We need a robotic laser welding cell for small car parts made of steel sheet, 1 to 2.5 mm thick. It goes into our own plants, 120 cells a year. Our people run them over several shifts and we pay for every repair ourselves, so whatever wears or gets dirty has to come out at the machine without upsetting the rest. The laser equipment has to roll out as one unit.

The robot must carry 10 kg, centred up to 100 mm from the middle of an ISO 9409-1-40-4-M6 tool face, and repeat within 0.1 mm. It has to reach all of two fixtures, each with at least 400 x 600 mm of mounting room. An operator loads them by hand at 700 to 900 mm above the floor. Seams face different ways, so the work has to turn to suit them, half a turn within 4 seconds. With the carriers that our plants add it weighs up to 4,900 N in all, shared evenly between the fixtures, with its centre up to 40 mm above their mounting faces. Work must stay held if the air fails, and must not turn or be welded unless it's clamped. The process wants 1.5 kW at 1,080 nm and a weave at least 3 mm wide. The beam comes by a 6 mm armoured fibre with a QBH end, which must never bend tighter than a 60 mm radius.

At rest, the equipment has 3.5 x 2.2 m of floor, not counting supply leads, and may weigh 1,000 kg. You get 400 V three-phase, air at 5 to 6 bar and bottled argon. We supply the laser-safe booth with its door switch, the stop, reset and start buttons outside it, and the robot's controller with its amplifiers. Opening the door must kill the beam and stop the robot. Each mains feed into your equipment needs a switch that takes a padlock.

# The design

**What the work asks of the layout**

Two fixtures side by side make a work area about a metre long. The operator needs one long side free, so the robot takes the other. A gantry could cover the area, but its posts and beam would stand over the loading side, and it would still need a wrist to tilt the head. I choose a six-axis arm on a pedestal, 980 mm behind the work's turning axis.

The far corner of a fixture plate lies √(535² + 1,330²) = 1,434 mm from the arm's upright axis. The nozzle stands 160 mm off the flange axis, so the wrist centre must reach 1,274 mm. An arm of 1,200 mm would fall short from this place. Links of 650 and 700 mm with a 100 mm shoulder offset give 1,450 mm. The console closes one end of the cell and the laser cabinet the other.

**Turning half a tonne**

A frame held only at the drive end would leave the tail free. With 4,900 N spread over its two 1,500 mm side tubes (50 x 110 x 5, together I = 4.4 million mm⁴), the free end sags FL³/8EI = 2.2 mm. Held at both ends, the same tubes sag 5FL³/384EI = 0.23 mm. So there is a headstock and a tailstock, with a self-aligning 50 mm bearing at the tail. A 200 x 100 x 5 beam welded between their feet makes one bed, so their alignment depends far less on the floor.

The plates' tops lie 67 mm above the axis. The load therefore needs 4,900 x (0.067 + 0.040) = 524 N m. A 2 kW motor with a 121:1 cycloidal reducer gives 6.4 x 121 x 0.8 = 620 N m, and the reducer is rated at 784. The tooling, about 37 kg some 80 mm above the axis, adds about 29 N m. The nests also lie 40 mm to one side of the axis, which brings the worst total to √(553² + 196²) = 587 N m.

**Keeping hold of the work**

Hand clamps alone are slow, and air alone depends on the supply. Each fixture has four downward cylinders of 25 mm bore (491 mm² x 0.5 MPa = 245 N each), four sideways ones of 200 N, and four hand toggles rated at 900 N. Upside down, 4 x 245 + 4 x 900 = 4,580 N works against 2,450 N of work. The toggles stand two to a side, since without air a single one would carry half of the work, or 1,225 N, against its 900. The air clamps shut right down on their supports, so they grip thin sheet as well as thick.

A non-return valve traps the air if the supply fails. A pressure switch at the far end of each fixture's "shut" line must read over 4.5 bar before the frame turns or the weld starts. It proves pressure, not that a part is there or that the toggles are shut.

**Torque at each joint**

The worst case is the arm held out level with 10 kg, 100 mm beyond the flange. Link masses are estimates.

- J2: about 48 kg m, or 470 N m, against 620 from the same motor and reducer as the positioner.
- J3: about 133 N m against 250, from a 1 kW motor through 120:1.
- J4 and J5: 98 N x 0.188 m = 18 N m, plus a little for the wrist, against 35 and 24.
- J6: 98 N x 0.1 m = 10 N m against 16.
- J1 stands upright and only accelerates: 450 N m, from 1.5 kW through 119:1.

J1 to J3 have cycloidal reducers whose own bearings carry the joint. The wrist has lighter strain wave units with crossed rollers. J5 and J6 are driven by belts from motors back in the forearm, which keeps the wrist slim. J4's single bearing carries about 100 N m at rest, so the controller must limit acceleration at full payload.

**Leads through turning joints**

Motor leads hung along the arm would snag on clamps. J1, J3 and J4 therefore have hollow reducers, with motors set to one side on spur gears. A steel tube through each keeps grease off the wires. Through these joints, single wires and thin pairs lie loose and share out the twist. J1 turns them 180° over 197 mm, about 910° per metre; they are rated for 1,100.

The fibre can't take that, so it runs outside with water, gas and signals. From the lower arm to the head its conduit is one free arch of 1,880 mm, which takes up J3 to J6. It bears about 215° of twist each way, an estimate still to be tested. The controller must limit J4 and J6 together.

**Light to the seam**

Two small mirrors weave the beam. Each swings ±0.2°, which turns the beam ±0.4°. Through the 250 mm lens that makes 2 x 250 x tan 0.4° = 3.5 mm in either direction. Spatter ends on a protective window in a drawer, which pulls out of the head's front after one screw. The lenses stay put.

**Castings, plate and sheet at 120 a year**

The arm's housings are hollow and curved, with bored seats. At 120 a year sand casting suits them; a die would serve too few pieces. The shapes carry mostly 1.5° of draft, and about 3 mm of stock on machined faces. Base and turret are ductile iron. The moving links are A356 aluminium, since J2 lifts them.

Pedestal, bed and frame are welded S235 plate and hollow section, which keeps the mass down. Seats that set alignment are faced after welding. Console and cabinet are mostly laser-cut, folded sheet. The spur gears are hobbed from 42CrMo4 and hardened. Head parts and fixture blocks are mainly milled 6061. Motors, reducers, laser source, chiller, valves and controls are bought.

**Stopping and locking off**

The stop buttons and the booth's door each open two channels of one safety relay. It drops the laser interlock and the robot's stop channels at once, and the positioner's power once that has braked. The safety reset and the cycle start exist only outside the booth. Console and cabinet each have a main switch that takes a padlock.

**Building and mending**

The arm starts with the turret, takes the base from below and then grows out to the wrist. The J4 motor, gears and reducer go in as one cartridge. Then the harness is threaded and the covers close. The bed is anchored, the stands bolted on, the frame hung and the fixtures dowelled in place. The head is built apart and mounted on the finished arm.

For service, the console's hood unscrews and draws off to bare the positioner's motor. The cabinet's side doors lift off, and the geared joints have grease plugs. Source and chiller share a cabinet on four castors of 120 kg each, for an estimated 250 kg.

**Check against the brief**

- Payload: met at rest at every joint; the controller must limit acceleration at full load.
- Repeat within 0.1 mm: to be tested. The J1 gears have 0.16 mm of backlash, which is 0.16 / 82.5 / 32.54 x 1,450 = 0.09 mm at the wrist when the joint reverses. The reducers' own lost motion comes on top, so a reversal can cost more than 0.1 mm: every weld must be approached from one side, and the repeat measured that way.
- Reach: met by geometry at the far corners with the work level. The near edge, where the arm folds, tilted work and access round the clamps are to be tested. Missed for seams on the work's underside, which the solid plates cover. Before release they need openings under those seams, laid out from your parts, and the air hose and switch lead that cross under one plate must be led clear of the beam. What stiffness the openings cost has to be worked out, and the nozzle's way through frame and plate tested.
- Mounting room: met, 450 x 700 mm each against 400 x 600.
- Loading height: met, 812 mm, between 700 and 900.
- Turning 4,900 N: not shown yet. The sum leaves only 5% in hand, 587 of 620 N m with the tooling, and both the tooling's mass and the gears' efficiency are estimates. Before release the tooling has to be weighed and the drive's torque measured; if that falls short, the motor must be larger. Starting and stopping draw on the drive's peak torque.
- Half a turn in 4 s: met by calculation, 180 / 70 = 2.6 s plus about 0.5 s of ramps.
- Held without air: met by calculation while the toggles are shut and their spindles set to the sheet. Upside down, each side carries half of 2,450 N, or 1,225 N, against 2 x 900 = 1,800 N. Nothing proves yet that they are shut, or set right, and how long the trapped air lasts is still to be tested.
- No turning or welding unclamped: met for the air clamps, missed for the toggles, which have no switch. The air clamps alone press down with only 980 N, so with heavy work the operator must check the toggles. That isn't enough for release: each toggle needs a switch that must read shut before the frame turns or the weld starts. Where it sits, clear of the spatter, and how its lead reaches the controls have to be worked out. A toggle also shuts without gripping if the sheet is thinner than its spindle is set for. The spindles are drawn set to 2.5 mm, and must be set again whenever the sheet's thickness changes. The model doesn't have the plates' openings or the toggles' switches yet: its plates are still solid, with the hose and lead crossing under one.
- Laser power: met, 1.5 kW at 1,080 nm. Welding 2.5 mm sheet is to be tested.
- Weave: met, 3.5 mm against 3.
- Fibre bend: missed over the arm's full range. With J2 fully back and the turret turned away, the conduit bends on about 38 mm, so the controller must bar that pose.
- Floor: met at rest, about 3.1 x 2.0 m of the 3.5 x 2.2. The arm can sweep further, and can strike its own base, the fixtures or the positioner; the controller must bar those poses too.
- Mass: not settled. The estimate is 840 kg, perhaps 900 as drawn, against 1,000, so the first cell's parts must be weighed.
- Door stop and padlocks: met in the circuit; stopping time is to be tested with the booth.
- Roll-out: met by the castors, once the conduit and leads are freed.
- Repair at the machine: met for window, nozzle and belts. The arm's motors, except J4's, unscrew from outside once any cover and belt are off and the arm is propped. For the arm's wires, J4's motor and the other reducers, a way out that leaves the rest alone has still to be worked out. Missed for the hollow reducers, which can't come out until the wires through them are drawn. I see no cheap way round that: could your plants swap in a spare arm and change the reducer on the bench?

design.py (build123d, millimetres) builds the pieces and their assembly, and ends with product, the parts list, where each made piece names the folder of its shop programs. Its other words: bodies: what moves as one, the first standing still; joins: how the copies of a body hold; joints: a tree, each at 0 in the pose drawn; stops: copies that meet at the end of a range; couples: gears, screws, belts and cables; followers: pushed along until they touch; order: each copy with the way it comes from, and how far; show: about six seconds of the product at work; stands: false if it is held, hung or bolted down; carries: the load of its use; yearly: how many are made in a year; spec: the ratings, loads, sizes and flows of such a product; drives: what moves each axis; tools: tool points with their payload; harnesses: wires and cables with their ends, holds and runs, cut to length; tolerances: datums, sizes and fits that matter, by piece. Part 1 of 8:

FILE: design.py
"""Robotic laser welding cell: a 10 kg six-axis arm with a wobble head, a one-axis positioner with two
air-clamped fixtures and its console, and the laser cabinet."""

import math
from bisect import bisect
from collections import defaultdict, namedtuple
from functools import cache
from itertools import accumulate

from build123d import *


# ---------------------------------------------------------------- axes and pose
# The cell: x along the positioner, y toward the arm. A link: x forward, y left, z up.
ARM_AT = (35, 980, 730)
SHOULDER_OUT, SHOULDER_UP = 100, 430
LOWER_ARM, FOREARM, FLANGE_OUT = 650, 700, 88
POSE = {"J1": 90, "J2": -14, "J3": 102, "J4": 0, "J5": 98, "J6": 0}  # from upright and straight, forward positive
LIMITS = {"J1": (-180, 180), "J2": (-105, 145), "J3": (-150, 163), "J4": (-270, 270), "J5": (-145, 145), "J6": (-360, 360)}

# ---------------------------------------------------------------- shop standards
PITCH = {3: 0.5, 4: 0.7, 5: 0.8, 6: 1, 8: 1.25, 10: 1.5, 12: 1.75, 16: 2}  # ISO 261
CLEARANCE = {3: 3.4, 4: 4.5, 5: 5.5, 6: 6.6, 8: 9, 10: 11, 12: 13.5, 16: 18}  # ISO 273
CAP_HEAD = {3: 5.5, 4: 7, 5: 8.5, 6: 10, 8: 13, 10: 16, 12: 18, 16: 24}  # ISO 4762
CAP_KEY = {3: 2.5, 4: 3, 5: 4, 6: 5, 8: 6, 10: 8, 12: 10, 16: 14}
COUNTERBORE = {3: 6.2, 4: 7.8, 5: 9.5, 6: 11, 8: 15, 10: 18, 12: 20}
BUTTON_HEAD = {3: 5.7, 4: 7.6, 5: 9.5, 6: 10.5}  # ISO 7380
HEX_HEAD = {8: (13, 5.3), 12: (18, 7.5), 16: (24, 10)}  # ISO 4017
STOCK, DRAFT, LEAD_IN = 3, 1.5, 0.5
LOCK_NUT = {4: (7, 3.2, 5), 5: (8, 4.7, 6.2), 12: (18, 10.8, 14.4)}  # across flats, thread, height
CLINCH_HOLE = 5.4
PILOT_PLAY, LARGE_PLAY, BOND_GAP = 0.04, 0.16, 0.04
CORD, GLAND_WIDTH, GLAND_DEPTH = 2, 2.7, 1.5  # O-rings and their grooves, ISO 3601
MARK_D, MARK_DEPTH = 2.5, 1.5  # two such marks stand side by side at the zero of each axis
WELDED_PLATE, FACED_PLATE = 20, 18  # a seat on a weldment, before and after it is faced
ISLAND_D, VENTS = 76, [(0, -20), (0, 20)]  # left unfaced, round the holes that vent the column
# Screws on the arm, the head and the turning frame are set with thread locker. Motor flanges and the J4 motor plate are bedded in liquid gasket

# ---------------------------------------------------------------- bought drives
Servo = namedtuple("Servo", "side pilot pcd screw shaft reach key flange stator brake encoder")
SERVO_130 = Servo(130, 110, 145, 8, 22, 55, 6, 12, 105, 38, 30)
SERVO_100 = Servo(100, 95, 115, 8, 19, 45, 6, 10, 110, 36, 28)
SERVO_80 = Servo(80, 70, 90, 6, 16, 38, 5, 8, 70, 30, 22)
SERVO_60 = Servo(60, 50, 70, 5, 11, 23, 4, 7, 52, 30, 20)
SERVO_40 = Servo(40, 30, 46, 4, 8, 22, 0, 5, 46, 25, 16)
MOTOR_PILOT = 3
# Heights run from the flange's seat toward the output.
Reducer = namedtuple("Reducer", "od pcd count screw body below flange case_top out out_d out_pcd out_count out_screw in_d bore in_end in_pcd in_screw")
CASE_THREAD = 17  # depth for the M8 case screws
RV_50C = Reducer(222, 204, 12, 8, 182, 22, 20, 39, 46, 156, 128, 8, 10, 72, 48, 26, 60, 5)
RV_80N = Reducer(189, 174, 12, 8, 158, 24, 20, 41, 48, 134, 104, 12, 10, 36, 0, 36, 0, 0)
RV_27C = Reducer(181, 166, 12, 6, 150, 20, 16, 31, 38, 126, 104, 8, 8, 56, 34, 24, 45, 4)
WAVE_25 = Reducer(115, 102, 12, 4, 90, 27.5, 9, 18, 21, 76, 57, 8, 5, 42, 29, 33.5, 35.5, 3)
WAVE_20_PITCH = Reducer(70, 62, 8, 3, 54, 2, 5, 23, 27, 48, 27, 6, 4, 8, 0, 14.5, 0, 0)
WAVE_20_ROLL = WAVE_20_PITCH._replace(out_pcd=33, out_count=8, out_screw=3, in_end=46)
Spur = namedtuple("Spur", "module wheel pinion width hub")
J1_SPUR, J3_SPUR, J4_SPUR = Spur(1.5, 110, 30, 14, 24), Spur(1.5, 72, 22, 12, 20), Spur(1, 59, 37, 10, 8)
J1_CENTRES, J3_CENTRES, J4_CENTRES = (s.module * (s.wheel + s.pinion) / 2 for s in (J1_SPUR, J3_SPUR, J4_SPUR))
BACKLASH, WHEEL_RECESS = 0.08, 2
Liner = namedtuple("Liner", "d bore length seal seal_width")
J1_LINER, J3_LINER, J4_LINER = Liner(45, 40, 116, 62, 8), Liner(30, 26, 95.5, 47, 7), Liner(25, 22, 85.5, 40, 7)
LINER_FLANGE, LINER_RIM, LINER_SUNK = 3, 8, 3.5  # a screwed flange squares the J3 and J4 tubes to their lip seals
BELT_PITCH, BELT_WIDTH, PULLEY_TEETH, PULLEY_WIDTH = 3, 9, 30, 12
J5_SPAN, J6_SPAN = 147, 231
MITRE_TEETH, MITRE_FACE, MITRE_BACK = 20, 4.5, 20

# ---------------------------------------------------------------- pedestal and base
PEDESTAL_FOOT, PEDESTAL_TOP, PEDESTAL_PLATE = 650, 355, 20
PEDESTAL_TUBE, PEDESTAL_WALL, PEDESTAL_ANCHORS = 240, 8, 580
BASE_SIDE, BASE_BOLTS, BASE_FOOT, BOLT_SEAT = 296, 250, 20, 50
BASE_R, BASE_TOP, BASE_DECK = 130, 186, 142
BOX_END, BOX_WIDTH, BOX_TOP, BOX_WALL = 270, 180, 180, 7
PLATE_SIZE, PLATE_UP = (168, 156), 90
BOARD_SIZE, BOARD_HOLES, BOARD_UP, BOARD_STANDOFF = (90, 40), (80, 30), 40, 8
SOCKET_APART, SOCKET_DOWN = 76, 22
SHELLS = (40, 32)  # motors and encoders: neither plug goes into the other's socket
BASE_DOWELS, DOWEL_D, DOWEL_LENGTH = [(-128, 92), (128, -104)], 10, 24
# J1 stop: a pin under the turret's dog throws a lever against either wall of its pocket, 2 degrees past each end of the range
STOP_PIN, STOP_PIN_R, STOP_PIN_OUT, STOP_PIN_GRIP = (12, 28), 131, 12, 0.08
LEVER_PIVOT, LEVER_FLOOR, LEVER_THICK, LEVER_SWING, LEVER_SCREW = 215, 171, 15, 13, (12, 16, 10)
LEVER_LOBES = [(0, 0, 15), (-82, 0, 8)]

# ---------------------------------------------------------------- turret and cable duct
TURRET_R, TURRET_SKIRT, TURRET_SEAT, TURRET_TOP = 135, 188, 200, 252
J1_MOTOR_ANGLE, J1_MOTOR_FACE, J1_GEAR_ROOF = 160, 272, 241
RING_R, RING_LIP, J2_MOTOR_FACE = 145, -18, 48
TUNNEL_UP, TUNNEL_D, TUNNEL_END = 282, 44, 60
# The sheathed cables of the first two motors leave the tunnel each through its own hole of a grommet: diameter and place
TUNNEL_CABLES = {"J1": (7.5, (-7, 5)), "J2": (7.5, (7, 5)), "J1 encoder": (5, (-6, -7)), "J2 encoder": (5, (6, -7))}
STOP_R, BUFFER, BUFFER_STUD, STOP_MARGIN = 114, (32, 18), (16, 15), 22.5
STOP_DOG, STOP_DOG_R, STOP_DOG_SUNK, STOP_DOG_SCREWS = (48, 24, 24), 111, 6, [(-12, 0), (12, 0)]  # keyed into the lower arm's hub
DOG_BOSS = (48, 40, 20)  # inside the hub, for the threads of the dog's screws
DUCT_FACE, DUCT_DEPTH, DUCT_FLOOR = -112, 24, 5
DUCT_LOBES = [(0, 0, 80), (-110, -145, 62)]
# The cover swells over the tunnel's mouth: height, then how far the upper lobe has moved toward the lower, and the radius of each
DUCT_SWELL = [(8, 0, 79.5, 61.5), (17, 0.02, 72, 59), (25, 0.13, 60, 55.5), (38, 0.45, 51, 48), (49, 0.74, 39, 37), (56, 0.92, 22, 21)]
DUCT_SCREWS = [(-133, -133), (-133, -163), (-75, -166)]
RIM, COVER_WALL = 12, 4

# ---------------------------------------------------------------- lower arm
HUB_FACE, HUB_BACK, HUB_R, HUB_WEB = -20, -110, 125, 14
KNUCKLE_FACE, KNUCKLE_BACK, KNUCKLE_R = -108, -182, 92
HUB_MOUTH, DOME_R, DOME_HEIGHT, ARM_WALL = 126, 78, 40, 8
# along the arm, outer side, inner side, back, front, fullness
ARM_ROWS = [(20, -102, -28, -88, 88, 4), (130, -104, -26, -74, 74, 4.5), (240, -107, -31, -67, 65, 4.5), (350, -130, -52, -69, 62, 4.5),
            (460, -156, -83, -78, 66, 4.5), (545, -175, -110, -86, 77, 4.5), (645, -177, -114, -88, 88, 4)]
PAD_AT, PAD_SLOPE, PAD_SIZE = (-146, 400), 13, (66, 290)
PAD_WINDOW, CLIP_APART = (36, 220), 256
# The upper clip stands off the arm, so that the conduit clears the dome, and leans it forward into its arch
CLIP_STAND, CLIP_STAND_UP, CLIP_STAND_WEB, CLIP_LEAN = (40, 4), 40, 102, 45
HAND_HOLE_AT, HAND_COVER, HAND_HOLE = (-102, 150), (58, 88), (32, 56)
LUG_AT, LUG_D = (-118, 218), 18  # for the user's cable clamp

# ---------------------------------------------------------------- elbow
ELBOW_LOBES = [(0, 0, 102), (-70, 0, 76)]
ELBOW_RIGHT, ELBOW_LEFT, ELBOW_FRONT, ELBOW_COVER = -106, 100, 102, 26
J3_SEAT, J3_WALL, J3_MOTOR_FACE = -76, (-40, -32), -15
NOSE_R, NOSE_TIP_R, NOSE_LENGTH, NOSE_PCD, NOSE_FLANGE = 98, 71, 66, 183, 8
J4_PLATE_D, J4_PLATE, J4_PLATE_PCD, J4_MOTOR_FACE, J4_SEAT = 170, 10, 156, 95, 150.5

# ---------------------------------------------------------------- forearm and wrist
ROOT, ROOT_R, ROOT_FLANGE, ROOT_PCD, ROOT_NECK = 180, 70, 8, 126, 114
NECK_ROWS = [(186, -55, 55, -55, 55, 2), (198, -50, 50, -50, 50, 2), (225, -47, 47, -47, 47, 2), (310, -46, 46, -46, 46, 2),
             (355, -47, 47, -45, 45, 2.8), (410, -48, 48, -41, 41, 5)]
CHEEK_START, CHEEK_RISE, CHEEK_HALF, WRIST_R = 358, 392, 42, 48
CHEEK_FACE, FORK_HALF, FORK_START = 50, 37, 600
WINDOW, LEDGE = (400, 586, 24), 41
MOTOR_PLATE, MOTOR_SLOTS = (56, 68, 4), (36, 58)
GASKET_SHEET, GASKET = 0.5, 0.4  # as cut and as squeezed
SIDE_COVER, SIDE_FLANGE, SIDE_EDGES = 17.5, 5, (2.5, 1)
BELT_OUT = 57.5
WRIST_HALF, WRIST_BARREL, J6_SEAT, CAP_LENGTH = 34, 42, 53, 18
WRIST_BORE, WRIST_WEB, TRUNNION_PCD, TRUNNION = 35, 6, 41, (23, 48.5, 51)
SUPPORT_BEARING, SUPPORT_AT, SHAFT_BEARING = (50, 65, 7), 38, (8, 16, 5)  # 6810 and 688
TOOL_D, TOOL_PCD, TOOL_RECESS, TOOL_DOWEL = 63, 40, 25, 6  # ISO 9409-1-40-4-M6

# ---------------------------------------------------------------- welding head: z up the beam, from the body's underside
HEAD_DOWN, HEAD_OUT = 155, 160
HEAD_X, HEAD_Y, HEAD_HEIGHT = (-22, 48), (-40, 22), 84
BEAM_IN, BEAM_UP, VIEW_UP, BEAM_BORE = (28, -20), 50, 72, 14
OPTIC_THREAD, LENS_D, LENS_THICK, FOCUS_UP = 22, 20, 5, 30  # M22 x 1
DRAWER_SLOT, DRAWER_UP, DRAWER_PLAY = (38, 10), 19, 0.2
WINDOW_GLASS, WINDOW_RECESS, WINDOW_SEAL = (25.4, 2), (26, 3.4), 1.85
WOBBLE = 0.2  # the driver's limit for each mirror, either way: both together weave the spot 5 mm, 9.5 beyond the nozzle
COLLIMATOR_D, COLLIMATOR, RECEIVER, FIBRE_PLUG, FIBRE_DEPTH = 36, 63, 37, 100, 26
COLLIMATOR_FOCUS = 48.5  # from the rim of the upper lens to the fibre's end
CONDUIT_UP, STAY, STAY_SCREWS = 132, (24, 5), (-78, -60)  # the conduit is clamped over the fibre plug, on a stay
BARREL_D, BARREL, GAS_TUBE_D, GAS_TUBE, NOZZLE = 32, 39, 19, 121, 40
TUBE_NUT, TUBE_OUT, TUBE_STUD = (26, 5), 8, 23  # the gas tube screws 3 in or out to set the focus, and its nut locks it
TUBE_THREAD, NOZZLE_THREAD, NOZZLE_BORE = 17, 12, 8.5  # pitch 1
BRACKET, BRACKET_WIDTH = 12, 70
EAR_AT, EAR_WIDTH, EAR_TURN, EAR_DIP = (-50, 85), 26, 18, 20  # the bracket's ear takes the pull of the conduit's arch, behind the wrist
DRIVER_BOX, DRIVER_LEDGE = (-36, 26, -24, 24, 0, 24), (88, 8)
HOOD_AT, HOOD_FLANGE, HOOD_LONG, JACK_SCREWS = (57, 16), (54, 16, 7), 48, [(-23.5, 0), (23.5, 0)]  # D-sub 25, IEC 60807-3
HOOD_NOSE = (39, 8.4, 6)
GALVO_REACH = HEAD_HEIGHT - BEAM_UP
ARCH_D, SLEEVE_D, LOOM_D, BUNDLE_D, MAINS_D, SIGNAL_D, VIDEO_D, LEAD_D, FIBRE_D = 35, 27, 16, 11, 10, 5.5, 4, 3, 6
ARCH_EYE, CLIP_EYE, LOOM_EYE, BUNDLE_EYE = (Vector(-d / 2 - 12, 0, d / 2 + 3) for d in (ARCH_D, SLEEVE_D, LOOM_D, BUNDLE_D))
CLIP_STUD_FLANGE = (9, 1)
VIDEO_EYE, LEAD_EYE = (Vector(-d / 2 - 8, 0, d / 2 + 2) for d in (VIDEO_D, LEAD_D))

# ---------------------------------------------------------------- positioner
FRAME_LENGTH, FRAME_WIDTH, FRAME_TOP = 1500, 700, 800
FRAME_TUBE, FRAME_WALL, FRAME_PITCH = (50, 110), 5, 50
FRAME_STRIP = (1400, 28, 8)
AXIS_UP = FRAME_TOP - FRAME_TUBE[1] / 2
FRAME_PAD, END_PLATE, END_BOLTS = (280, 90, FACED_PLATE), (290, 214, 20), (240, 56)
END_DOWELS = [(-120, 0), (120, 0)]  # they centre the frame on the axis
HUB_D, HUB_PCD, HUB_FLANGE, AIR_WAY = 200, 164, 20, 18
COLUMN_OUT, COLUMN, COLUMN_WALL = 962, (200, 300), 6
FOOT_TUBE, FOOT_LENGTH, FOOT_WALL = (250, 100), 760, 8
SOLE, SOLE_BOLTS, COLUMN_CAP = (226, 440, 12), (70, 390), FACED_PLATE
ANCHOR_APART = 680
BEAM_TUBE, BEAM_WALL, BEAM_OUT = (200, 100), 5, 215  # the beam lies on the arm's side of the axis
HEAD_CAP_UP, HEADSTOCK, HEADSTOCK_EAR, HEADSTOCK_SEAT = 630, 44.4, 30, -914
TAIL_SHAFT, PILLOW_UP, PILLOW_BOLTS, PILLOW_OUT = 50, 57, 159, 915  # UCP210
TAIL_COVER_X, TAIL_COVER_Z = (830, 1085), (620, 905)
AIR_GUARD, AIR_GUARD_UP, AIR_GUARD_SCREWS = (50, 60, 14), 400, [(-18, 0), (18, 0)]  # non-return valve
SENSOR_BOX, SENSOR_BOX_AT, SENSOR_BOX_SCREWS = (32, 70, 14), (60, -40), [(0, -20), (0, 12)]  # beside that valve
TAIL_CLIP = (-BUNDLE_EYE.X, 90)  # above it
SHEET, BEND_R = 2, 2

# ---------------------------------------------------------------- console
CONSOLE_X, CONSOLE_WIDTH, CONSOLE_Z = (-1200, -860), 540, (130, 975)
CONSOLE_SLOPE = (160, 167)
SCREEN, SCREEN_CUTOUT, SCREEN_DOWN, SCREEN_SCREWS = (200, 146), (172, 126), 112, (186, 110)
LID, LID_UP, HINGES_APART = (216, 172, 4), 8, 130
BUTTON_HOLE, BUTTON_NOTCH = 22.3, (3.2, 24.1)  # IEC 60947-5-1: the hole, its notch against turning, and the size over both
CONSOLE_BUTTONS = {"stop": (190, -108), "start": (-175, -140), "key": (-175, -82)}
HATCH, HATCH_UP, CONSOLE_MAINS = (420, 436), 358, (200, 170)
CONSOLE_ISOLATOR, CONSOLE_CLIP = (-100, 800), (-125, 520)  # x and z on the far side
CONSOLE_GLANDS = {"cabinet": (232, 585), "booth": (178, 600), "station": (196, 556), "air": (214, 640), "bus": (-190, 495)}  # y and z on the back
POST, POST_Z, POST_SCREWS = 15, (145, 955), (175, 550, 925)  # the hood unscrews from the back and draws off along the axis
RAIL_UP, RAIL_LENGTH = (310, 470), 260  # IEC 60715 TH35
FLOOR_SCREWS, FLOOR_GLAND = [(-100, 147), (100, 147)], (-270, 215)

# ---------------------------------------------------------------- fixtures: from the middle of a plate's top
STATIONS, FIXTURE, FIXTURE_SCREWS = (-275, 225), (450, 700, 12), (400, 650)
FIXTURE_DOWEL, FIXTURE_DOWELS = (8, 20), [(25, side * FIXTURE_SCREWS[1] / 2) for side in (-1, 1)]
DOWN_STROKE, SIDE_STROKE = 20, 10  # every clamp shuts on its support, so that it grips the thinnest sheet
DOWN_CLAMPS = [(-140, -298, 0), (10, -298, 0), (-165, 215, 180), (-20, 215, 180)]  # x, y, turn
SIDE_CLAMPS = [(-178, -150, 0), (-178, 70, 0), (93, -150, 180), (93, 70, 180)]
CYLINDER, CYLINDER_HOLES, RISER_UP = (40, 44), 28, 42
SLIDE, SLIDE_HOLES, SPACER_UP = (60, 56, 24), 36, 16
BACKING = [(-65, -294, 0), (-92, 211, 0)]
NEST_RAILS = [(-109, -40, -90), (24, -40, 90)]  # their rebates face the side clamps
LOCATORS = [(-42, -200, 0), (-42, 120, 0)]  # their flanks lie along y, and guide the work as it slides
LOW_LOCATORS = [(x, y, 0) for x in (-102, 18) for y in (-248, 168)]  # these hold it in y
RESTS = [*[(x, y, turn) for x in (-162, -42, 78) for y, turn in ((-244, 180), (164, 0))], (-42, -135, 90), (-42, 55, 90), (-42, -72, -90), (-42, -8, -90)]
VEES = [(x, y, 0) for x in (-120, 36) for y in (-202, 122)]  # in line with the rails' rebates
TOGGLES = [(-173, -65, 0), (-173, -15, 0), (88, 10, 180), (88, -90, 180)]  # each presses on a tooth of a rail; both pairs stand about the nest's middle
TOGGLE_REACH, TOGGLE_HOLES, TOGGLE_SEAT = 53, (26, 22), (44, 36, 30)
THROTTLES = {4: (-223, -232, 0), 6: (138, -40, 180)}  # in the hoses ahead of these clamps, to set the order in which they shut
THROTTLE_SCREWS, THROTTLE_HALF = [(15, -8), (15, 8)], 22
VALVE_AT = (150, -300)
CLAMP_SWITCH, LEAD_CLIP, UNDER_CLIPS = (13, 15, 40), (200, -235), [(-205, -255), (170, -255)]  # a pressure switch ends each "shut" line; clips hold its lead
BACKING_SIZE, RAIL_SIZE, LOCATOR_SIZE, REST_SIZE, VEE_SIZE = (190, 20, 12), (290, 30, 24), (44, 18, 46), (60, 36, 26), (64, 18, 36)
RAIL_GAP, RAIL_PITCH, RAIL_GAPS, REBATE = 12, 25, 6, 8  # the gaps let the gas and the spatter out
LOW_LOCATOR_SIZE = (*LOCATOR_SIZE[:2], 22)
FINGER, FINGER_HORN, PAD_HEIGHT = (12, 56, 22), (14, 40), 7
ROD_OUT = RISER_UP - BACKING_SIZE[2] - DOWN_STROKE - PAD_HEIGHT
# With the toggles open, welded work of 3 mm sheet lifts 17 under the open pads, and is clear of low locators and rebates at 10.
# It then slides into the throats of one row of clamps, and tilts out past the other
RISER_THROAT, RISER_LEG, RISER_SINK = 37, 15, 8

# ---------------------------------------------------------------- laser cabinet: from the middle of its front, at the floor
CABINET_AT, CABINET_WIDTH, CABINET_LENGTH, CABINET_Z = (1550, 48), 680, 1110, (108, 1212)
CABINET_SLOPE, DOOR_RIM = 170, 10  # the doors are pans, whose rims shut on the walls
DECK, DECK_RIM, CASTOR_PAD = 3, 30, (100, 84, 8)  # deck and shelf are folded trays
SIDE_DOOR, SIDE_DOOR_AT = (1050, 860), (552, 578)
FRONT_DOOR, FRONT_DOOR_UP = (580, 860), 578
FANS, FAN_UP, FAN_D, FAN_SCREWS = (424, 957), 1102, 140, 162
LOUVRE, LOUVRE_PITCH, LOUVRE_TOP = (80, 18, 10), (170, 26), 742
LOUVRE_COUNT = (5, 22)  # the 18 rows under the shelf give the chiller 0.1 m2 of inlet
GRILLE_SLOT, GRILLE_BAR, GRILLE_COUNT, GRILLE_UP = (65, 8), (7, 4), (6, 34), 358  # 0.1 m2 of outlet that no finger passes, IP2X
LOCKS, HANDLES = ([(side * 285, z - SIDE_DOOR_AT[1]) for side in (-1, 1)] for z in (957, 872))
LOCK_HOLE, LOCK_FLATS, LOCK_NECK = (22.5, 20.2), 20, 14  # the usual quarter-turn cut-out, round with two flats
LOCK_SQUARE, CAM_SEAT, CAM, CAM_THREAD = 7, -LOCK_NECK - 0.2, (45, 16, 3), 9
LOCK_TIP = CAM_SEAT - CAM[2] + 0.2
SWITCH_PLATE, SWITCH_PLATE_AT, SWITCH_PLATE_LAP = (130, 150), (-175, 335), 12
STIFFENER, STIFFENER_OUT, STIFFENER_HOOK = (24, 790), 491, 12  # its foot stands in a corner of the doorway and hooks behind the sill
DOOR_HINGE, DOOR_HINGE_OUT, DOOR_HINGES_APART, DOOR_SWING = (8, 60), 5, 640, 100
PENDANT_AT, PENDANT_OFF = (200, 1050), DOOR_RIM + 10.5
PANEL, PANEL_SCREEN = (630, 200), 185
PANEL_BUTTONS = {"stop": (-200, 45), "start": (-110, 45), "key": (-200, -35), "reset": (-110, -35)}


# ================================================================ features
CUT = Mode.SUBTRACT
UPWARD, DOWNWARD = (Align.CENTER, Align.CENTER, Align.MIN), (Align.CENTER, Align.CENTER, Align.MAX)
WAYS = {"+X": (1, 0, 0), "-X": (-1, 0, 0), "+Y": (0, 1, 0), "-Y": (0, -1, 0), "+Z": (0, 0, 1), "-Z": (0, 0, -1)}
CENTRE = [(0, 0)]


def facing(way, x=0, y=0, z=0):
    """The plane through a point that looks along a way. Its first axis is x, or y if it looks along x."""
    return Plane((x, y, z), (0, 1, 0) if "X" in way else (1, 0, 0), WAYS[way])


def level(z):
    return Plane.XY.offset(z)


def polar(r, angle):
    return r * math.cos(math.radians(angle)), r * math.sin(math.radians(angle))


def circle_of(pcd, count, start=None):
    """A bolt circle; it straddles the axes unless a start is given."""
    return [polar(pcd / 2, (180 / count if start is None else start) + 360 * k / count) for k in range(count)]


def corners(wide, high, at=(0, 0)):
    return [(at[0] + i * wide / 2, at[1] + k * high / 2) for i in (-1, 1) for k in (-1, 1)]


def spots(plane, points):
    return [plane.location * Pos(*p) for p in points]


def block(x0, x1, y0, y1, z0, z1, edge=0, mode=Mode.ADD):
    """A box between bounds, its edges rounded if a radius is given."""
    box = Solid.make_box(x1 - x0, y1 - y0, z1 - z0, Plane((x0, y0, z0)))
    add(box.fillet(edge, box.edges()) if edge else box, mode=mode)


def boss(plane, d, height, points=CENTRE):
    with Locations(*spots(plane, points)):
        Cylinder(d / 2, height, align=UPWARD)


def holes(plane, d, depth, points=CENTRE):
    with Locations(*spots(plane, points)):
        Cylinder(d / 2, depth, align=DOWNWARD, mode=CUT)


def tapped(plane, m, depth, points=CENTRE):
    """Blind threads, drilled three pitches deeper."""
    holes(plane, m, depth, points)
    holes(plane, m - PITCH[m], depth + 3 * PITCH[m], points)


def dowel_holes(plane, d, depth, points=CENTRE):
    """Blind reamed holes, which end in the drill's point."""
    for spot in spots(plane, points):
        turned([(0, 0), (d / 2, 0), (d / 2, -depth), (0, -depth - 0.3 * d)], Plane(spot), CUT)


def counterbored(plane, m, depth, points=CENTRE, sink=None):
    holes(plane, CLEARANCE[m], depth, points)
    holes(plane, COUNTERBORE[m], sink or m, points)


def outline(*points):
    """A face through corners (x, y), rounded where a radius follows."""
    face = Face(Wire.make_polygon([p[:2] for p in points]))
    for p in points:
        if len(p) > 2 and p[2]:
            face = face.fillet_2d(p[2], [face.vertices().sort_by_distance((*p[:2], 0))[0]])
    return face if face.normal_at().Z > 0 else -face


def oblong(wide, high, r=0, at=(0, 0)):
    return outline(*[(at[0] + i * wide / 2, at[1] + k * high / 2, r) for i, k in ((-1, -1), (1, -1), (1, 1), (-1, 1))])


def lobed(lobes, inset=0):
    """A circle (x, y, r), or the outline of a band round two."""
    if len(lobes) == 1:
        return Face(Wire.make_circle(lobes[0][2] - inset, Plane(lobes[0][:2])))
    (a, ra), (b, rb) = [(Vector(x, y), r - inset) for x, y, r in lobes]
    way = (b - a).normalized()
    spread = math.degrees(math.acos((ra - rb) / (b - a).length))
    left, right = way.rotate(Axis.Z, spread), way.rotate(Axis.Z, -spread)
    return Face(Wire([Edge.make_three_point_arc(a + left * ra, a - way * ra, a + right * ra), Edge.make_line(a + right * ra, b + right * rb),
                      Edge.make_three_point_arc(b + right * rb, b + way * rb, b + left * rb), Edge.make_line(b + left * rb, a + left * ra)]))


def scalloped(seat, m, depth, points, rim, height):
    """Screw holes whose heads lie in pockets that open to the rim."""
    ends = [(Vector(p), rim.outer_wire().closest_points(Vector(p))[0]) for p in points]
    add([Solid.extrude(seat * lobed([(p.X, p.Y, COUNTERBORE[m] / 2 + 0.75) for p in pair]), seat.z_dir * height) for pair in ends], mode=CUT)
    holes(seat, CLEARANCE[m], depth, points)


def prism(plane, face, height, taper=0, mode=Mode.ADD):
    extrude(plane * face, amount=height, dir=plane.z_dir, taper=taper, mode=mode)


def drafted(plane, face, below, above):
    """A cast body that tapers away from its parting plane on both sides."""
    prism(plane, face, above, DRAFT)
    extrude(-(plane * face), amount=below, taper=DRAFT)


def ridged(plane, pull, size=400):
    """Cuts a cast end back to a face that is drafted both ways from the parting."""
    fall = size / 2 * math.tan(math.radians(DRAFT))
    across = Plane(plane.origin, plane.z_dir, plane.z_dir.cross(Vector(WAYS[pull])))
    prism(across.offset(-size / 2), outline((0, 0), (-fall, -size / 2), (12, -size / 2), (12, size / 2), (-fall, size / 2)), size, mode=CUT)


def turned(profile, plane=Plane.XY, mode=Mode.ADD):
    """Revolves corners (r, z) about a plane's normal."""
    revolve(plane * (Plane.XZ * outline(*profile)), Axis(plane.origin, plane.z_dir), mode=mode)


def groove(r0, r1, z0, z1):
    turned([(r0, z0), (r1, z0), (r1, z1), (r0, z1)], mode=CUT)


def bored(plane, *steps):
    """A stepped bore of (diameter, depth below the plane); a third number is the lead-in of a pilot."""
    profile, top = [(0, 0)], 0
    for d, depth, *lead in steps:
        profile += [(d / 2 + lead[0], -top), (d / 2, -top - lead[0])] if lead else [(d / 2, -top)]
        profile.append((d / 2, -depth))
        top = depth
    turned([*profile, (0, -top)], plane, CUT)


def pilot_bore(d):
    """The seat of a bought pilot over 100 across, which is milled and needs more play."""
    return round(d + LARGE_PLAY - PILOT_PLAY, 2)


def faced(plane, d, points=CENTRE, stock=2 * STOCK):
    """Takes the casting's stock off a round face."""
    holes(plane.offset(stock), d, stock, points)


def radial(plane, r, angle, z):
    """The plane that looks outward from a point of a cylinder about a plane's normal."""
    return Plane(plane.location * Rot(0, 0, angle) * facing("+X", r, 0, z).location)


def zero_marks(*planes):
    for plane in planes:
        dowel_holes(plane.offset(1), MARK_D, MARK_DEPTH + 1)


def folded(path, thick=SHEET, r=BEND_R):
    """The section of a bent sheet that lies to the left of a path."""
    path = [Vector(*p) for p in path]
    ways = [(b - a).normalized() for a, b in zip(path, path[1:])]
    near, far = [], []
    for p, a, b in zip(path, [ways[0], *ways], [*ways, ways[-1]]):
        turn = a.cross(b).Z
        q = p + (a + b).rotate(Axis.Z, 90) * (thick / (1 + a.dot(b)))
        radii = (0, 0) if abs(turn) < 1e-9 else (r + thick, r) if turn > 0 else (r, r + thick)
        near.append((p.X, p.Y, radii[0]))
        far.append((q.X, q.Y, radii[1]))
    return outline(*near, *far[::-1])


def tray(wide, high, rim, thick=SHEET, down=False):
    """A sheet on z = 0 whose four edges are folded to a height over all, with relieved corners."""
    middle = facing("-Z", z=thick) if down else Plane.XY
    for turn, across, along in ((0, wide, high), (90, high, wide)):
        length = along - 4 * thick - 2
        section = folded([(-across / 2, rim), (-across / 2, 0), (across / 2, 0), (across / 2, rim)], thick, thick)
        prism(Plane(middle.location * Rot(0, 0, turn) * Plane.XZ.offset(-length / 2).location), section, length)


def box_tube(plane, wide, high, wall, length):
    """A cold-formed hollow section, EN 10219."""
    prism(plane, oblong(wide, high, 2 * wall), length)
    prism(plane, oblong(wide - 2 * wall, high - 2 * wall, wall), length, mode=CUT)


def involute(module, teeth):
    """A spur gear's outline, 20 degrees, with a tooth on +x."""
    pitch = module * teeth / 2
    base, tip, root = pitch * math.cos(math.radians(20)), pitch + module, pitch - 1.25 * module
    roll = lambda r: math.tan(a := math.acos(min(base / r, 1))) - a
    half = lambda r: math.degrees((math.pi * module / 2 - BACKLASH) / (2 * pitch) + roll(pitch) - roll(r))
    start, edges = max(base, root), []
    for k in range(teeth):
        at = lambda r, side, n=k: polar(r, 360 * n / teeth + side * half(r))
        edges += [Edge.make_three_point_arc(at(start, s), at(pitch, s), at(tip, s)) for s in (-1, 1)]
        edges += [Edge.make_line(at(root, s), at(start, s)) for s in (-1, 1) if start > root]
        edges += [Edge.make_line(at(tip, -1), at(tip, 1)), Edge.make_line(at(root, 1), at(root, -1, k + 1))]
    face = Face(Wire(edges))
    return face if face.normal_at().Z > 0 else -face


def limb_section(x, y0, y1, z0, z1, full):
    """An outline across x between an ellipse (fullness 2) and a square, drafted from z = 0."""
    y, half, edges = (y0 + y1) / 2, (y1 - y0) / 2, []
    for high in (z1, z0):
        lean = math.tan(math.radians(DRAFT)) * abs(high)
        turns = [k * math.pi / 400 for k in range(401)]
        rise = [abs(math.sin(t)) ** (2 / full) if 0 < k < 400 else 0 for k, t in enumerate(turns)]
        fine = [Vector(x, y + (half - lean * r) * math.copysign(abs(math.cos(t)) ** (2 / full), math.cos(t)), high * r) for t, r in zip(turns, rise)]
        run = [0, *accumulate((b - a).length for a, b in zip(fine, fine[1:]))]
        marks = [(bisect(run, s := run[-1] * k / 12) - 1, s) for k in range(1, 12)]
        points = [fine[0], *(fine[i] + (fine[i + 1] - fine[i]) * ((s - run[i]) / (run[i + 1] - run[i])) for i, s in marks), fine[-1]]
        ways = [Vector(0, -lean, way * high).normalized() * (run[-1] / 12) for way in (1, -1)]
        edges.append(Edge.make_spline(points, ways, parameters=list(range(13)), scale=False))
    return Wire(edges)


def limb(rows, wall=0, plane=Plane.XY, count=14):
    """A smooth solid through rows (x, y0, y1, z0, z1, fullness), or the room inside its wall."""
    rows = [(x, y0 + wall, y1 - wall, z0 + wall, z1 - wall, full) for x, y0, y1, z0, z1, full in rows]
    rates = [[(v - u) / (b[0] - a[0]) for u, v in zip(a, b)] for a, b in zip(rows, rows[1:])]
    slopes = [rates[0], *([2 * p * q / (p + q) if p * q > 0 else 0 for p, q in zip(a, b)] for a, b in zip(rates, rates[1:])), rates[-1]]
    sections = []
    for i in range(count):
        x = rows[0][0] + (rows[-1][0] - rows[0][0]) * i / (count - 1)
        k = min(bisect([r[0] for r in rows], x), len(rows) - 1) - 1
        h = rows[k + 1][0] - rows[k][0]
        t = (x - rows[k][0]) / h
        sizes = [(1 + 2 * t) * (1 - t) ** 2 * a + t * (1 - t) ** 2 * h * p + t * t * (3 - 2 * t) * b + t * t * (t - 1) * h * q
                 for a, b, p, q in zip(rows[k], rows[k + 1], slopes[k], slopes[k + 1])]
        sections.append(plane * limb_section(*sizes))
    return Solid.make_loft(sections)


# ================================================================ pedestal
def make_pedestal_foot():
    with BuildPart() as foot:
        prism(Plane.XY, oblong(PEDESTAL_FOOT, PEDESTAL_FOOT, 20), PEDESTAL_PLATE)
        holes(level(PEDESTAL_PLATE), CLEARANCE[16], PEDESTAL_PLATE, corners(PEDESTAL_ANCHORS, PEDESTAL_ANCHORS))
        holes(level(PEDESTAL_PLATE), 60, PEDESTAL_PLATE)
    return foot.part


def make_pedestal_column():
    with BuildPart() as column:
        box_tube(Plane.XY, PEDESTAL_TUBE, PEDESTAL_TUBE, PEDESTAL_WALL, ARM_AT[2] - PEDESTAL_PLATE - FACED_PLATE)
    return column.part


def faced_plate(face, island):
    prism(Plane.XY, face, FACED_PLATE)
    boss(facing("+Z", island), ISLAND_D, WELDED_PLATE)
    holes(facing("+Z", island, 0, WELDED_PLATE), CLEARANCE[6], WELDED_PLATE, VENTS)


PEDESTAL_OUTLINE = oblong(PEDESTAL_TOP, PEDESTAL_TOP, 10)


def make_pedestal_top():
    with BuildPart() as top:
        faced_plate(PEDESTAL_OUTLINE, 0)
        holes(level(FACED_PLATE), 16, FACED_PLATE, corners(BASE_BOLTS, BASE_BOLTS))
        holes(facing("-Z"), DOWEL_D, FACED_PLATE, BASE_DOWELS)
    return top.part


# ================================================================ base
J1_OUTPUT = TURRET_SEAT - RV_50C.out
PLATE_FACE = facing("+X", BOX_END, 0, PLATE_UP)
PLATE_SCREWS = corners(PLATE_SIZE[0] - 14, PLATE_SIZE[1] - 14)
SOCKETS = [(side * SOCKET_APART / 2, -SOCKET_DOWN) for side in (-1, 1)]
OUTPUT_SEAT = facing("-Z", z=BASE_DECK - 2)
BASE_BAR = (75, 30)  # x and z of the cast bar that the harness is tied to
BAR_D = 12
BASE_MARK, LEVER_SEAT = radial(Plane.XY, BASE_R - 8, 225, BASE_TOP - 6), facing("+Z", LEVER_PIVOT, 0, LEVER_FLOOR)


@cache
def base_form():
    with BuildPart() as form:
        prism(level(-STOCK), oblong(BASE_SIDE, BASE_SIDE, 26), BASE_FOOT + 2 * STOCK - 1, DRAFT)
        loft([level(BASE_FOOT - 2) * oblong(BASE_SIDE - 8, BASE_SIDE - 8, 84), level(BASE_DECK + 2) * oblong(2 * BASE_R - 10, 2 * BASE_R - 10, 119)], ruled=True)
        turned([(0, BASE_DECK), (BASE_R - 7, BASE_DECK), (BASE_R - 8, BASE_TOP + STOCK), (RV_50C.od / 2, BASE_TOP + STOCK),
                (RV_50C.od / 2 - 1, J1_OUTPUT + 8, 3), (0, J1_OUTPUT + 8)])
        with BuildPart() as box:  # connector box
            prism(level(-STOCK), oblong(BOX_END + 5.5 - 112, BOX_WIDTH, 8, ((BOX_END + 5.5 + 112) / 2, 0)), BOX_TOP + STOCK, 1.1)
            fillet(box.edges().group_by(Axis.Z)[-1], 3)
        prism(level(-STOCK), oblong(70, BOX_WIDTH - 4, 8, (105, 0)), BASE_DECK + 12, DRAFT)
    return form.part


@cache
def base_room():
    with BuildPart() as room:
        turned([(0, -STOCK), (BASE_R + 4, -STOCK), (BASE_R + 4, BASE_FOOT), (BASE_R - 13, BASE_DECK - 4, 10), (0, BASE_DECK - 4)])
        block(60, BOX_END - 14, BOX_WALL + 4 - BOX_WIDTH / 2, BOX_WIDTH / 2 - BOX_WALL - 4, BOX_WALL, BASE_DECK - 6, 6)
        block(135, BOX_END - 15, BOX_WALL + 5 - BOX_WIDTH / 2, BOX_WIDTH / 2 - BOX_WALL - 5, 60, BOX_TOP - BOX_WALL, 6)
        block(120, LEVER_PIVOT + 22, -40, 40, LEVER_FLOOR - 13, BOX_TOP + 10, 6, CUT)  # floor of the stop lever's pocket
        block(120, 150, -BOX_WIDTH, BOX_WIDTH, LEVER_FLOOR - BOX_WALL, BOX_TOP + 10, 4, CUT)
        prism(PLATE_FACE.offset(-25), oblong(PLATE_SIZE[0] - 28, PLATE_SIZE[1] - 28, 14), 50)
        holes(facing("+Y", BASE_BAR[0], 150, BASE_BAR[1]), BAR_D, 300)
    return room.part


def make_base():
    with BuildPart() as base:
        add(base_form())
        add(base_room(), mode=CUT)
        faced(facing("-Z"), 3 * BOX_END)
        faced(level(BASE_TOP), 2 * BASE_R)
        faced(PLATE_FACE, 2 * BOX_WIDTH, stock=10)
        bored(level(BASE_TOP), (RV_50C.od + 6, BASE_TOP - J1_OUTPUT - 5), (pilot_bore(RV_50C.out_d), BASE_TOP - J1_OUTPUT, LEAD_IN),
              (J1_LINER.seal, BASE_TOP - J1_OUTPUT + J1_LINER.seal_width, LEAD_IN), (J1_LINER.d + 3, BASE_TOP - BASE_DECK + 2 * STOCK))
        output = circle_of(RV_50C.out_pcd, RV_50C.out_count)
        holes(level(J1_OUTPUT), CLEARANCE[RV_50C.out_screw], 20, output)
        faced(OUTPUT_SEAT, COUNTERBORE[12], output)
        faced(level(BASE_FOOT), BOLT_SEAT, corners(BASE_BOLTS, BASE_BOLTS), stock=90)
        holes(level(BASE_FOOT), CLEARANCE[16], BASE_FOOT, corners(BASE_BOLTS, BASE_BOLTS))
        tapped(PLATE_FACE, 4, 8, PLATE_SCREWS)
        dowel_holes(facing("-Z"), DOWEL_D, DOWEL_LENGTH / 2 + 1, BASE_DOWELS)
        zero_marks(BASE_MARK)
        # the stop pin's way, and the lever's pocket
        groove(STOP_PIN_R - 7.5, STOP_PIN_R + 10, LEVER_FLOOR, BASE_TOP)
        for turn in (-LEVER_SWING, 0, LEVER_SWING):
            prism(LEVER_SEAT.rotated((0, 0, turn)), lobed(LEVER_LOBES), LEVER_THICK, mode=CUT)
        nose = LEVER_LOBES[1][0]
        prism(LEVER_SEAT, outline((0, 0), polar(nose, -LEVER_SWING), polar(nose, LEVER_SWING)), LEVER_THICK, mode=CUT)
        prism(LEVER_SEAT, oblong(36, 36, 10), LEVER_THICK, mode=CUT)
        holes(LEVER_SEAT, LEVER_SCREW[2], 13)
    return base.part


def make_stop_lever():
    with BuildPart() as lever:
        prism(Plane.XY, lobed(LEVER_LOBES), LEVER_THICK)
        holes(level(LEVER_THICK), LEVER_SCREW[0] + 0.1, LEVER_THICK)
    return lever.part


def make_connector_plate():
    with BuildPart() as plate:
        prism(Plane.XY, oblong(*PLATE_SIZE, 6), 3)
        holes(level(3), CLEARANCE[4], 3, PLATE_SCREWS)
        for at, shell in zip(SOCKETS, SHELLS):
            holes(level(3), shell + 2, 3, [at])
            holes(level(3), CLINCH_HOLE, 3, corners(shell, shell, at))
        holes(level(3), 3, 3, corners(*BOARD_HOLES, (0, BOARD_UP)))
    return plate.part


def make_battery_board():
    with BuildPart() as board:
        prism(Plane.XY, oblong(*BOARD_SIZE), 1.6)
        holes(level(1.6), 3.2, 1.6, corners(*BOARD_HOLES))
        holes(level(1.6), 2.6, 1.6, [(-23, 16), (23.5, 4)])  # pegs of the cell holder
    return board.part


# ================================================================ turret
J1_MOTOR_AT = polar(J1_CENTRES, J1_MOTOR_ANGLE)
J1_MOTOR_SEAT = facing("+Z", *J1_MOTOR_AT, J1_MOTOR_FACE)
J1_CASE_SEAT = facing("-Z", z=TURRET_SEAT).rotated((0, 0, J1_MOTOR_ANGLE))
J2_CASE_SEAT = facing("-Y", SHOULDER_OUT, 0, SHOULDER_UP)
J2_MOTOR_SEAT = facing("+Y", SHOULDER_OUT, J2_MOTOR_FACE, SHOULDER_UP)
DUCT_SEAT = facing("-Y", SHOULDER_OUT, DUCT_FACE, SHOULDER_UP)
TUNNEL_AT = (-SHOULDER_OUT, TUNNEL_UP - SHOULDER_UP)
BUFFERS = [polar(STOP_R, 90 - LIMITS["J2"][0] + STOP_MARGIN), polar(STOP_R, 90 - LIMITS["J2"][1] - STOP_MARGIN)]
J1_GREASE, J2_GREASE = [(62, -50), (-52, -62), (12, 82)], [(0, 73), (0, -73)]
MONITOR_FOOT, J1_MOTOR_SCREWS = [(48, 88), (70, 88)], circle_of(SERVO_100.pcd, 4)
DOG_FACE = Plane((TURRET_R + 6 - 12 * math.tan(math.radians(DRAFT)), -12, TURRET_SKIRT + 8), (0, 0, -1), (*polar(1, -DRAFT), 0))
MONITOR_SEAT = [(TURRET_R + 10, MONITOR_FOOT[0][1]), MONITOR_FOOT[0]]
STOP_PIN_SEAT = facing("-Z", STOP_PIN_R, 0, TURRET_SKIRT)
TURRET_MARKS = [radial(Plane.XY, TURRET_R, 45, TURRET_SKIRT + 6), radial(J2_CASE_SEAT, RING_R - 0.5, 135, 12)]


@cache
def turret_form():
    with BuildPart() as form:
        boss(level(TURRET_SKIRT - 10), 2 * TURRET_R, TURRET_TOP - TURRET_SKIRT + 20)
        split(bisect_by=level(TURRET_TOP + 5).rotated((DRAFT, 0, 0)), keep=Keep.BOTTOM)
        fillet(form.edges().filter_by(GeomType.ELLIPSE), 16)
        split(bisect_by=Plane.XZ)
        mirror(about=Plane.XZ)
        ridged(facing("-Z", z=TURRET_SKIRT - 2 * STOCK), "+Y")
        turned([(0, STOCK), (RING_R - 16, STOCK, 3), (RING_R - 14, STOCK - RING_LIP), (RING_R - 1, STOCK - RING_LIP), (RING_R, 0), (RING_R - 3, 4 - J2_MOTOR_FACE, 7),
                (RING_R - 14, 4 - J2_MOTOR_FACE, 3), (RING_R - 16, -16, 5), (99, -16, 5), (84, -J2_MOTOR_FACE - STOCK), (0, -J2_MOTOR_FACE - STOCK)], J2_CASE_SEAT)
        with BuildSketch(mode=Mode.PRIVATE) as neck:
            add(outline((-20, 235), (118, 235), (150, 280, 40), (205, 336), (-5, 340)))
            with Locations((SHOULDER_OUT, SHOULDER_UP)):
                Circle(RING_R - 8, mode=CUT)
        drafted(Plane.XZ, neck.face(), J2_MOTOR_FACE - 12, -RING_LIP - 3)
        drafted(Plane.XZ, oblong(24, 26, 4, (TURRET_R - 6, TURRET_SKIRT + 10)), 40, 40)  # dog that carries the J1 stop pin
        roof, sole = TUNNEL_UP + 30, TUNNEL_UP - 46
        drafted(Plane.XZ, outline((-44, sole), (38, sole), (38, TUNNEL_UP + 14, 12), (12, roof, 12), (-44, roof, 12)), TUNNEL_END + STOCK, STOCK - DUCT_FACE)
        drafted(Plane.XZ, oblong(SERVO_100.side + 24, 66, 6, (J1_MOTOR_AT[0] + 5, J1_MOTOR_FACE - 28)), J1_MOTOR_AT[1] + 54, 54 - J1_MOTOR_AT[1])
    return form.part

@cache
def turret_room():
    with BuildPart() as room:
        turned([(0, TURRET_SKIRT - 45), (RV_50C.body / 2 - STOCK, TURRET_SKIRT - 42), (RV_50C.body / 2 - STOCK, J1_GEAR_ROOF - STOCK, 4), (0, J1_GEAR_ROOF - STOCK)])
        holes(level(TUNNEL_UP), J1_LINER.bore - 2 * STOCK, 50)
        r = TUNNEL_D / 2 - 2
        turned([(0, DUCT_FACE - 35), (r - 3, DUCT_FACE - 35), (r, 0), (r - 2, TUNNEL_END + 35), (0, TUNNEL_END + 35)], facing("+Y", z=TUNNEL_UP))
    return room.part


def make_turret():
    with BuildPart() as turret:
        add(turret_form())
        add(turret_room(), mode=CUT)
        under = facing("-Z", z=TURRET_SKIRT)
        faced(under, 2 * TURRET_R + 30, stock=10)
        dowel_holes(STOP_PIN_SEAT, STOP_PIN[0], STOP_PIN[1] - STOP_PIN_OUT)
        zero_marks(*TURRET_MARKS)
        bored(under, (RV_50C.od + 4, TURRET_SEAT - TURRET_SKIRT), (pilot_bore(RV_50C.body), J1_GEAR_ROOF - TURRET_SKIRT, LEAD_IN),
              (J1_LINER.d, BASE_DECK - 2 + J1_LINER.length - TURRET_SKIRT, LEAD_IN), (J1_LINER.bore, TUNNEL_UP - TURRET_SKIRT))
        tapped(J1_CASE_SEAT, RV_50C.screw, CASE_THREAD, circle_of(RV_50C.pcd, RV_50C.count))
        # J1 motor seat and pinion pocket
        prism(J1_MOTOR_SEAT, oblong(SERVO_100.side + 26, SERVO_100.side + 50, 0, (-10, 0)), 10, mode=CUT)
        bored(J1_MOTOR_SEAT, (SERVO_100.pilot, MOTOR_PILOT + 1), (50, J1_MOTOR_FACE - TURRET_SEAT - RV_50C.below))
        tapped(J1_MOTOR_SEAT, SERVO_100.screw, 17, J1_MOTOR_SCREWS)
        holes(J1_MOTOR_SEAT, SERVO_100.screw - PITCH[SERVO_100.screw], 70, J1_MOTOR_SCREWS[1:3])
        faced(level(TURRET_TOP), 14, J1_GREASE)
        holes(level(TURRET_TOP), 6, TURRET_TOP - J1_GEAR_ROOF, J1_GREASE)
        prism(level(TURRET_TOP), lobed([(*at, 20) for at in MONITOR_SEAT]), 10, mode=CUT)
        tapped(level(TURRET_TOP), 6, 10, MONITOR_FOOT)
        tapped(DOG_FACE, 4, 9)
        # J2 reducer and motor seats, ground in line to H7
        lip = J2_CASE_SEAT.offset(-RING_LIP)
        faced(lip, 2 * RING_R + 2)
        bored(lip, (2 * RING_R - 22, -RING_LIP), (RV_80N.body, RV_80N.below + 2 - RING_LIP, LEAD_IN), (60, J2_MOTOR_FACE - RING_LIP))
        tapped(J2_CASE_SEAT, RV_80N.screw, CASE_THREAD, circle_of(RV_80N.pcd, RV_80N.count))
        holes(J2_CASE_SEAT, BUFFER_STUD[0], 16, BUFFERS)
        tapped(lip, 6, 10, [polar(RING_R - 6, angle) for angle in (52, 62, 72, 82)])  # for a stop that narrows the range
        faced(J2_MOTOR_SEAT, 190)
        bored(J2_MOTOR_SEAT, (SERVO_130.pilot, MOTOR_PILOT + 1, LEAD_IN))
        tapped(J2_MOTOR_SEAT, SERVO_130.screw, 15, circle_of(SERVO_130.pcd, 4))
        holes(J2_MOTOR_SEAT, 6, J2_MOTOR_FACE - RV_80N.below, J2_GREASE)
        # cable tunnel
        faced(DUCT_SEAT, 2 * DUCT_LOBES[1][2] + 6, [DUCT_LOBES[1][:2]], stock=30)
        faced(DUCT_SEAT, 60, [(-65, -165)], stock=30)
        holes(DUCT_SEAT, TUNNEL_D, TUNNEL_END - DUCT_FACE, [TUNNEL_AT])
        faced(facing("+Y", 0, TUNNEL_END, TUNNEL_UP), TUNNEL_D + 6)
        tapped(DUCT_SEAT, 6, 12, DUCT_SCREWS)
    return turret.part


def rim_screws(lobes, count):
    """Screws spaced evenly along the middle of a cover's rim."""
    path = lobed(lobes, RIM / 2).outer_wire()
    return [(round(p.X, 1), round(p.Y, 1)) for p in (path.position_at((k + 0.5) / count) for k in range(count))]


DOME_LOBES = [(0, 0, DOME_R)]
DUCT_RIM, DOME_RIM, ELBOW_RIM = rim_screws(DUCT_LOBES, 8), rim_screws(DOME_LOBES, 6), rim_screws(ELBOW_LOBES, 8)
DUCT_POST = (-48, -92)
COVER_SEAT = 6


@cache
def cable_duct_form():
    with BuildPart() as form:
        prism(level(-2), lobed(DUCT_LOBES, -0.5), DUCT_DEPTH + 4, DRAFT)
        with BuildPart(mode=CUT) as room:
            extrude(-(level(DUCT_DEPTH + 2) * lobed(DUCT_LOBES, RIM)), amount=DUCT_DEPTH + 2 - DUCT_FLOOR, taper=2)
            fillet(room.edges().group_by(Axis.Z)[0], 3)
        turned([(0, 2), (BAR_D / 2 + 0.5, 2), (BAR_D / 2 - 0.5, DUCT_DEPTH - 1, 2), (0, DUCT_DEPTH - 1)], facing("+Z", *DUCT_POST))
    return form.part


def make_cable_duct():
    with BuildPart() as duct:
        add(cable_duct_form())
        faced(facing("-Z"), 600)
        faced(level(DUCT_DEPTH), 600)
        holes(level(DUCT_FLOOR), HUB_MOUTH - 6, DUCT_FLOOR)
        holes(level(DUCT_FLOOR), TUNNEL_D, DUCT_FLOOR, [TUNNEL_AT])
        counterbored(level(DUCT_DEPTH), 6, DUCT_DEPTH, DUCT_SCREWS, sink=DUCT_DEPTH - DUCT_FLOOR + 1.5)
        tapped(level(DUCT_DEPTH), 4, 8, DUCT_RIM)
    return duct.part


def cover_form(lobes, height):
    """A domed cast cover with a thick rim."""
    with BuildPart() as form:
        prism(level(-2), lobed(lobes), height + 2, 3)
        fillet(form.edges().group_by(Axis.Z)[-1], height - 4)
    return form.part


def cover_room(lobes, height):
    with BuildPart() as room:
        prism(level(-2), lobed(lobes, RIM), height + 2 - COVER_WALL, 3)
        fillet(room.edges().group_by(Axis.Z)[-1], height - RIM)
    return room.part


def cast_cover(form, room, lobes, screws):
    with BuildPart() as cover:
        add(form)
        add(room, mode=CUT)
        faced(facing("-Z"), 600)
        scalloped(level(COVER_SEAT), 4, COVER_SEAT, screws, lobed(lobes), form.bounding_box().max.Z)
    return cover.part


def swell(rows):
    """Sections of the duct's cover through rows (height, share, upper radius, lower radius)."""
    x, y, _ = DUCT_LOBES[1]
    return [level(z) * lobed([(share * x, share * y, upper), (x, y, lower)]) for z, share, upper, lower in rows]


def duct_cover_form():
    with BuildPart() as form:
        loft(swell([(-2, 0, DUCT_LOBES[0][2], DUCT_LOBES[1][2]), DUCT_SWELL[0]]))
        loft(swell(DUCT_SWELL))
    return form.part


def duct_cover_room():
    upper, lower = (r - RIM for *_, r in DUCT_LOBES)
    rows = [(DUCT_SWELL[0][0], 0, upper - 0.5, lower - 0.5), *[(z - COVER_WALL - 1, share, a - COVER_WALL, min(b - COVER_WALL, lower - 2)) for z, share, a, b in DUCT_SWELL[2:]]]
    with BuildPart() as room:
        loft(swell([(-2, 0, upper, lower), rows[0]]))
        loft(swell(rows))
    return room.part


def make_duct_cover():
    return cast_cover(duct_cover_form(), duct_cover_room(), DUCT_LOBES, DUCT_RIM)


def make_arm_dome():
    return cast_cover(cover_form(DOME_LOBES, DOME_HEIGHT), cover_room(DOME_LOBES, DOME_HEIGHT), DOME_LOBES, DOME_RIM)


def make_elbow_cover():
    return cast_cover(cover_form(ELBOW_LOBES, ELBOW_COVER), cover_room(ELBOW_LOBES, ELBOW_COVER), ELBOW_LOBES, ELBOW_RIM)


HOOD_SCREWS, HOOD_LENGTH = (35, 95), 175  # behind the motor's face, in its lifting threads
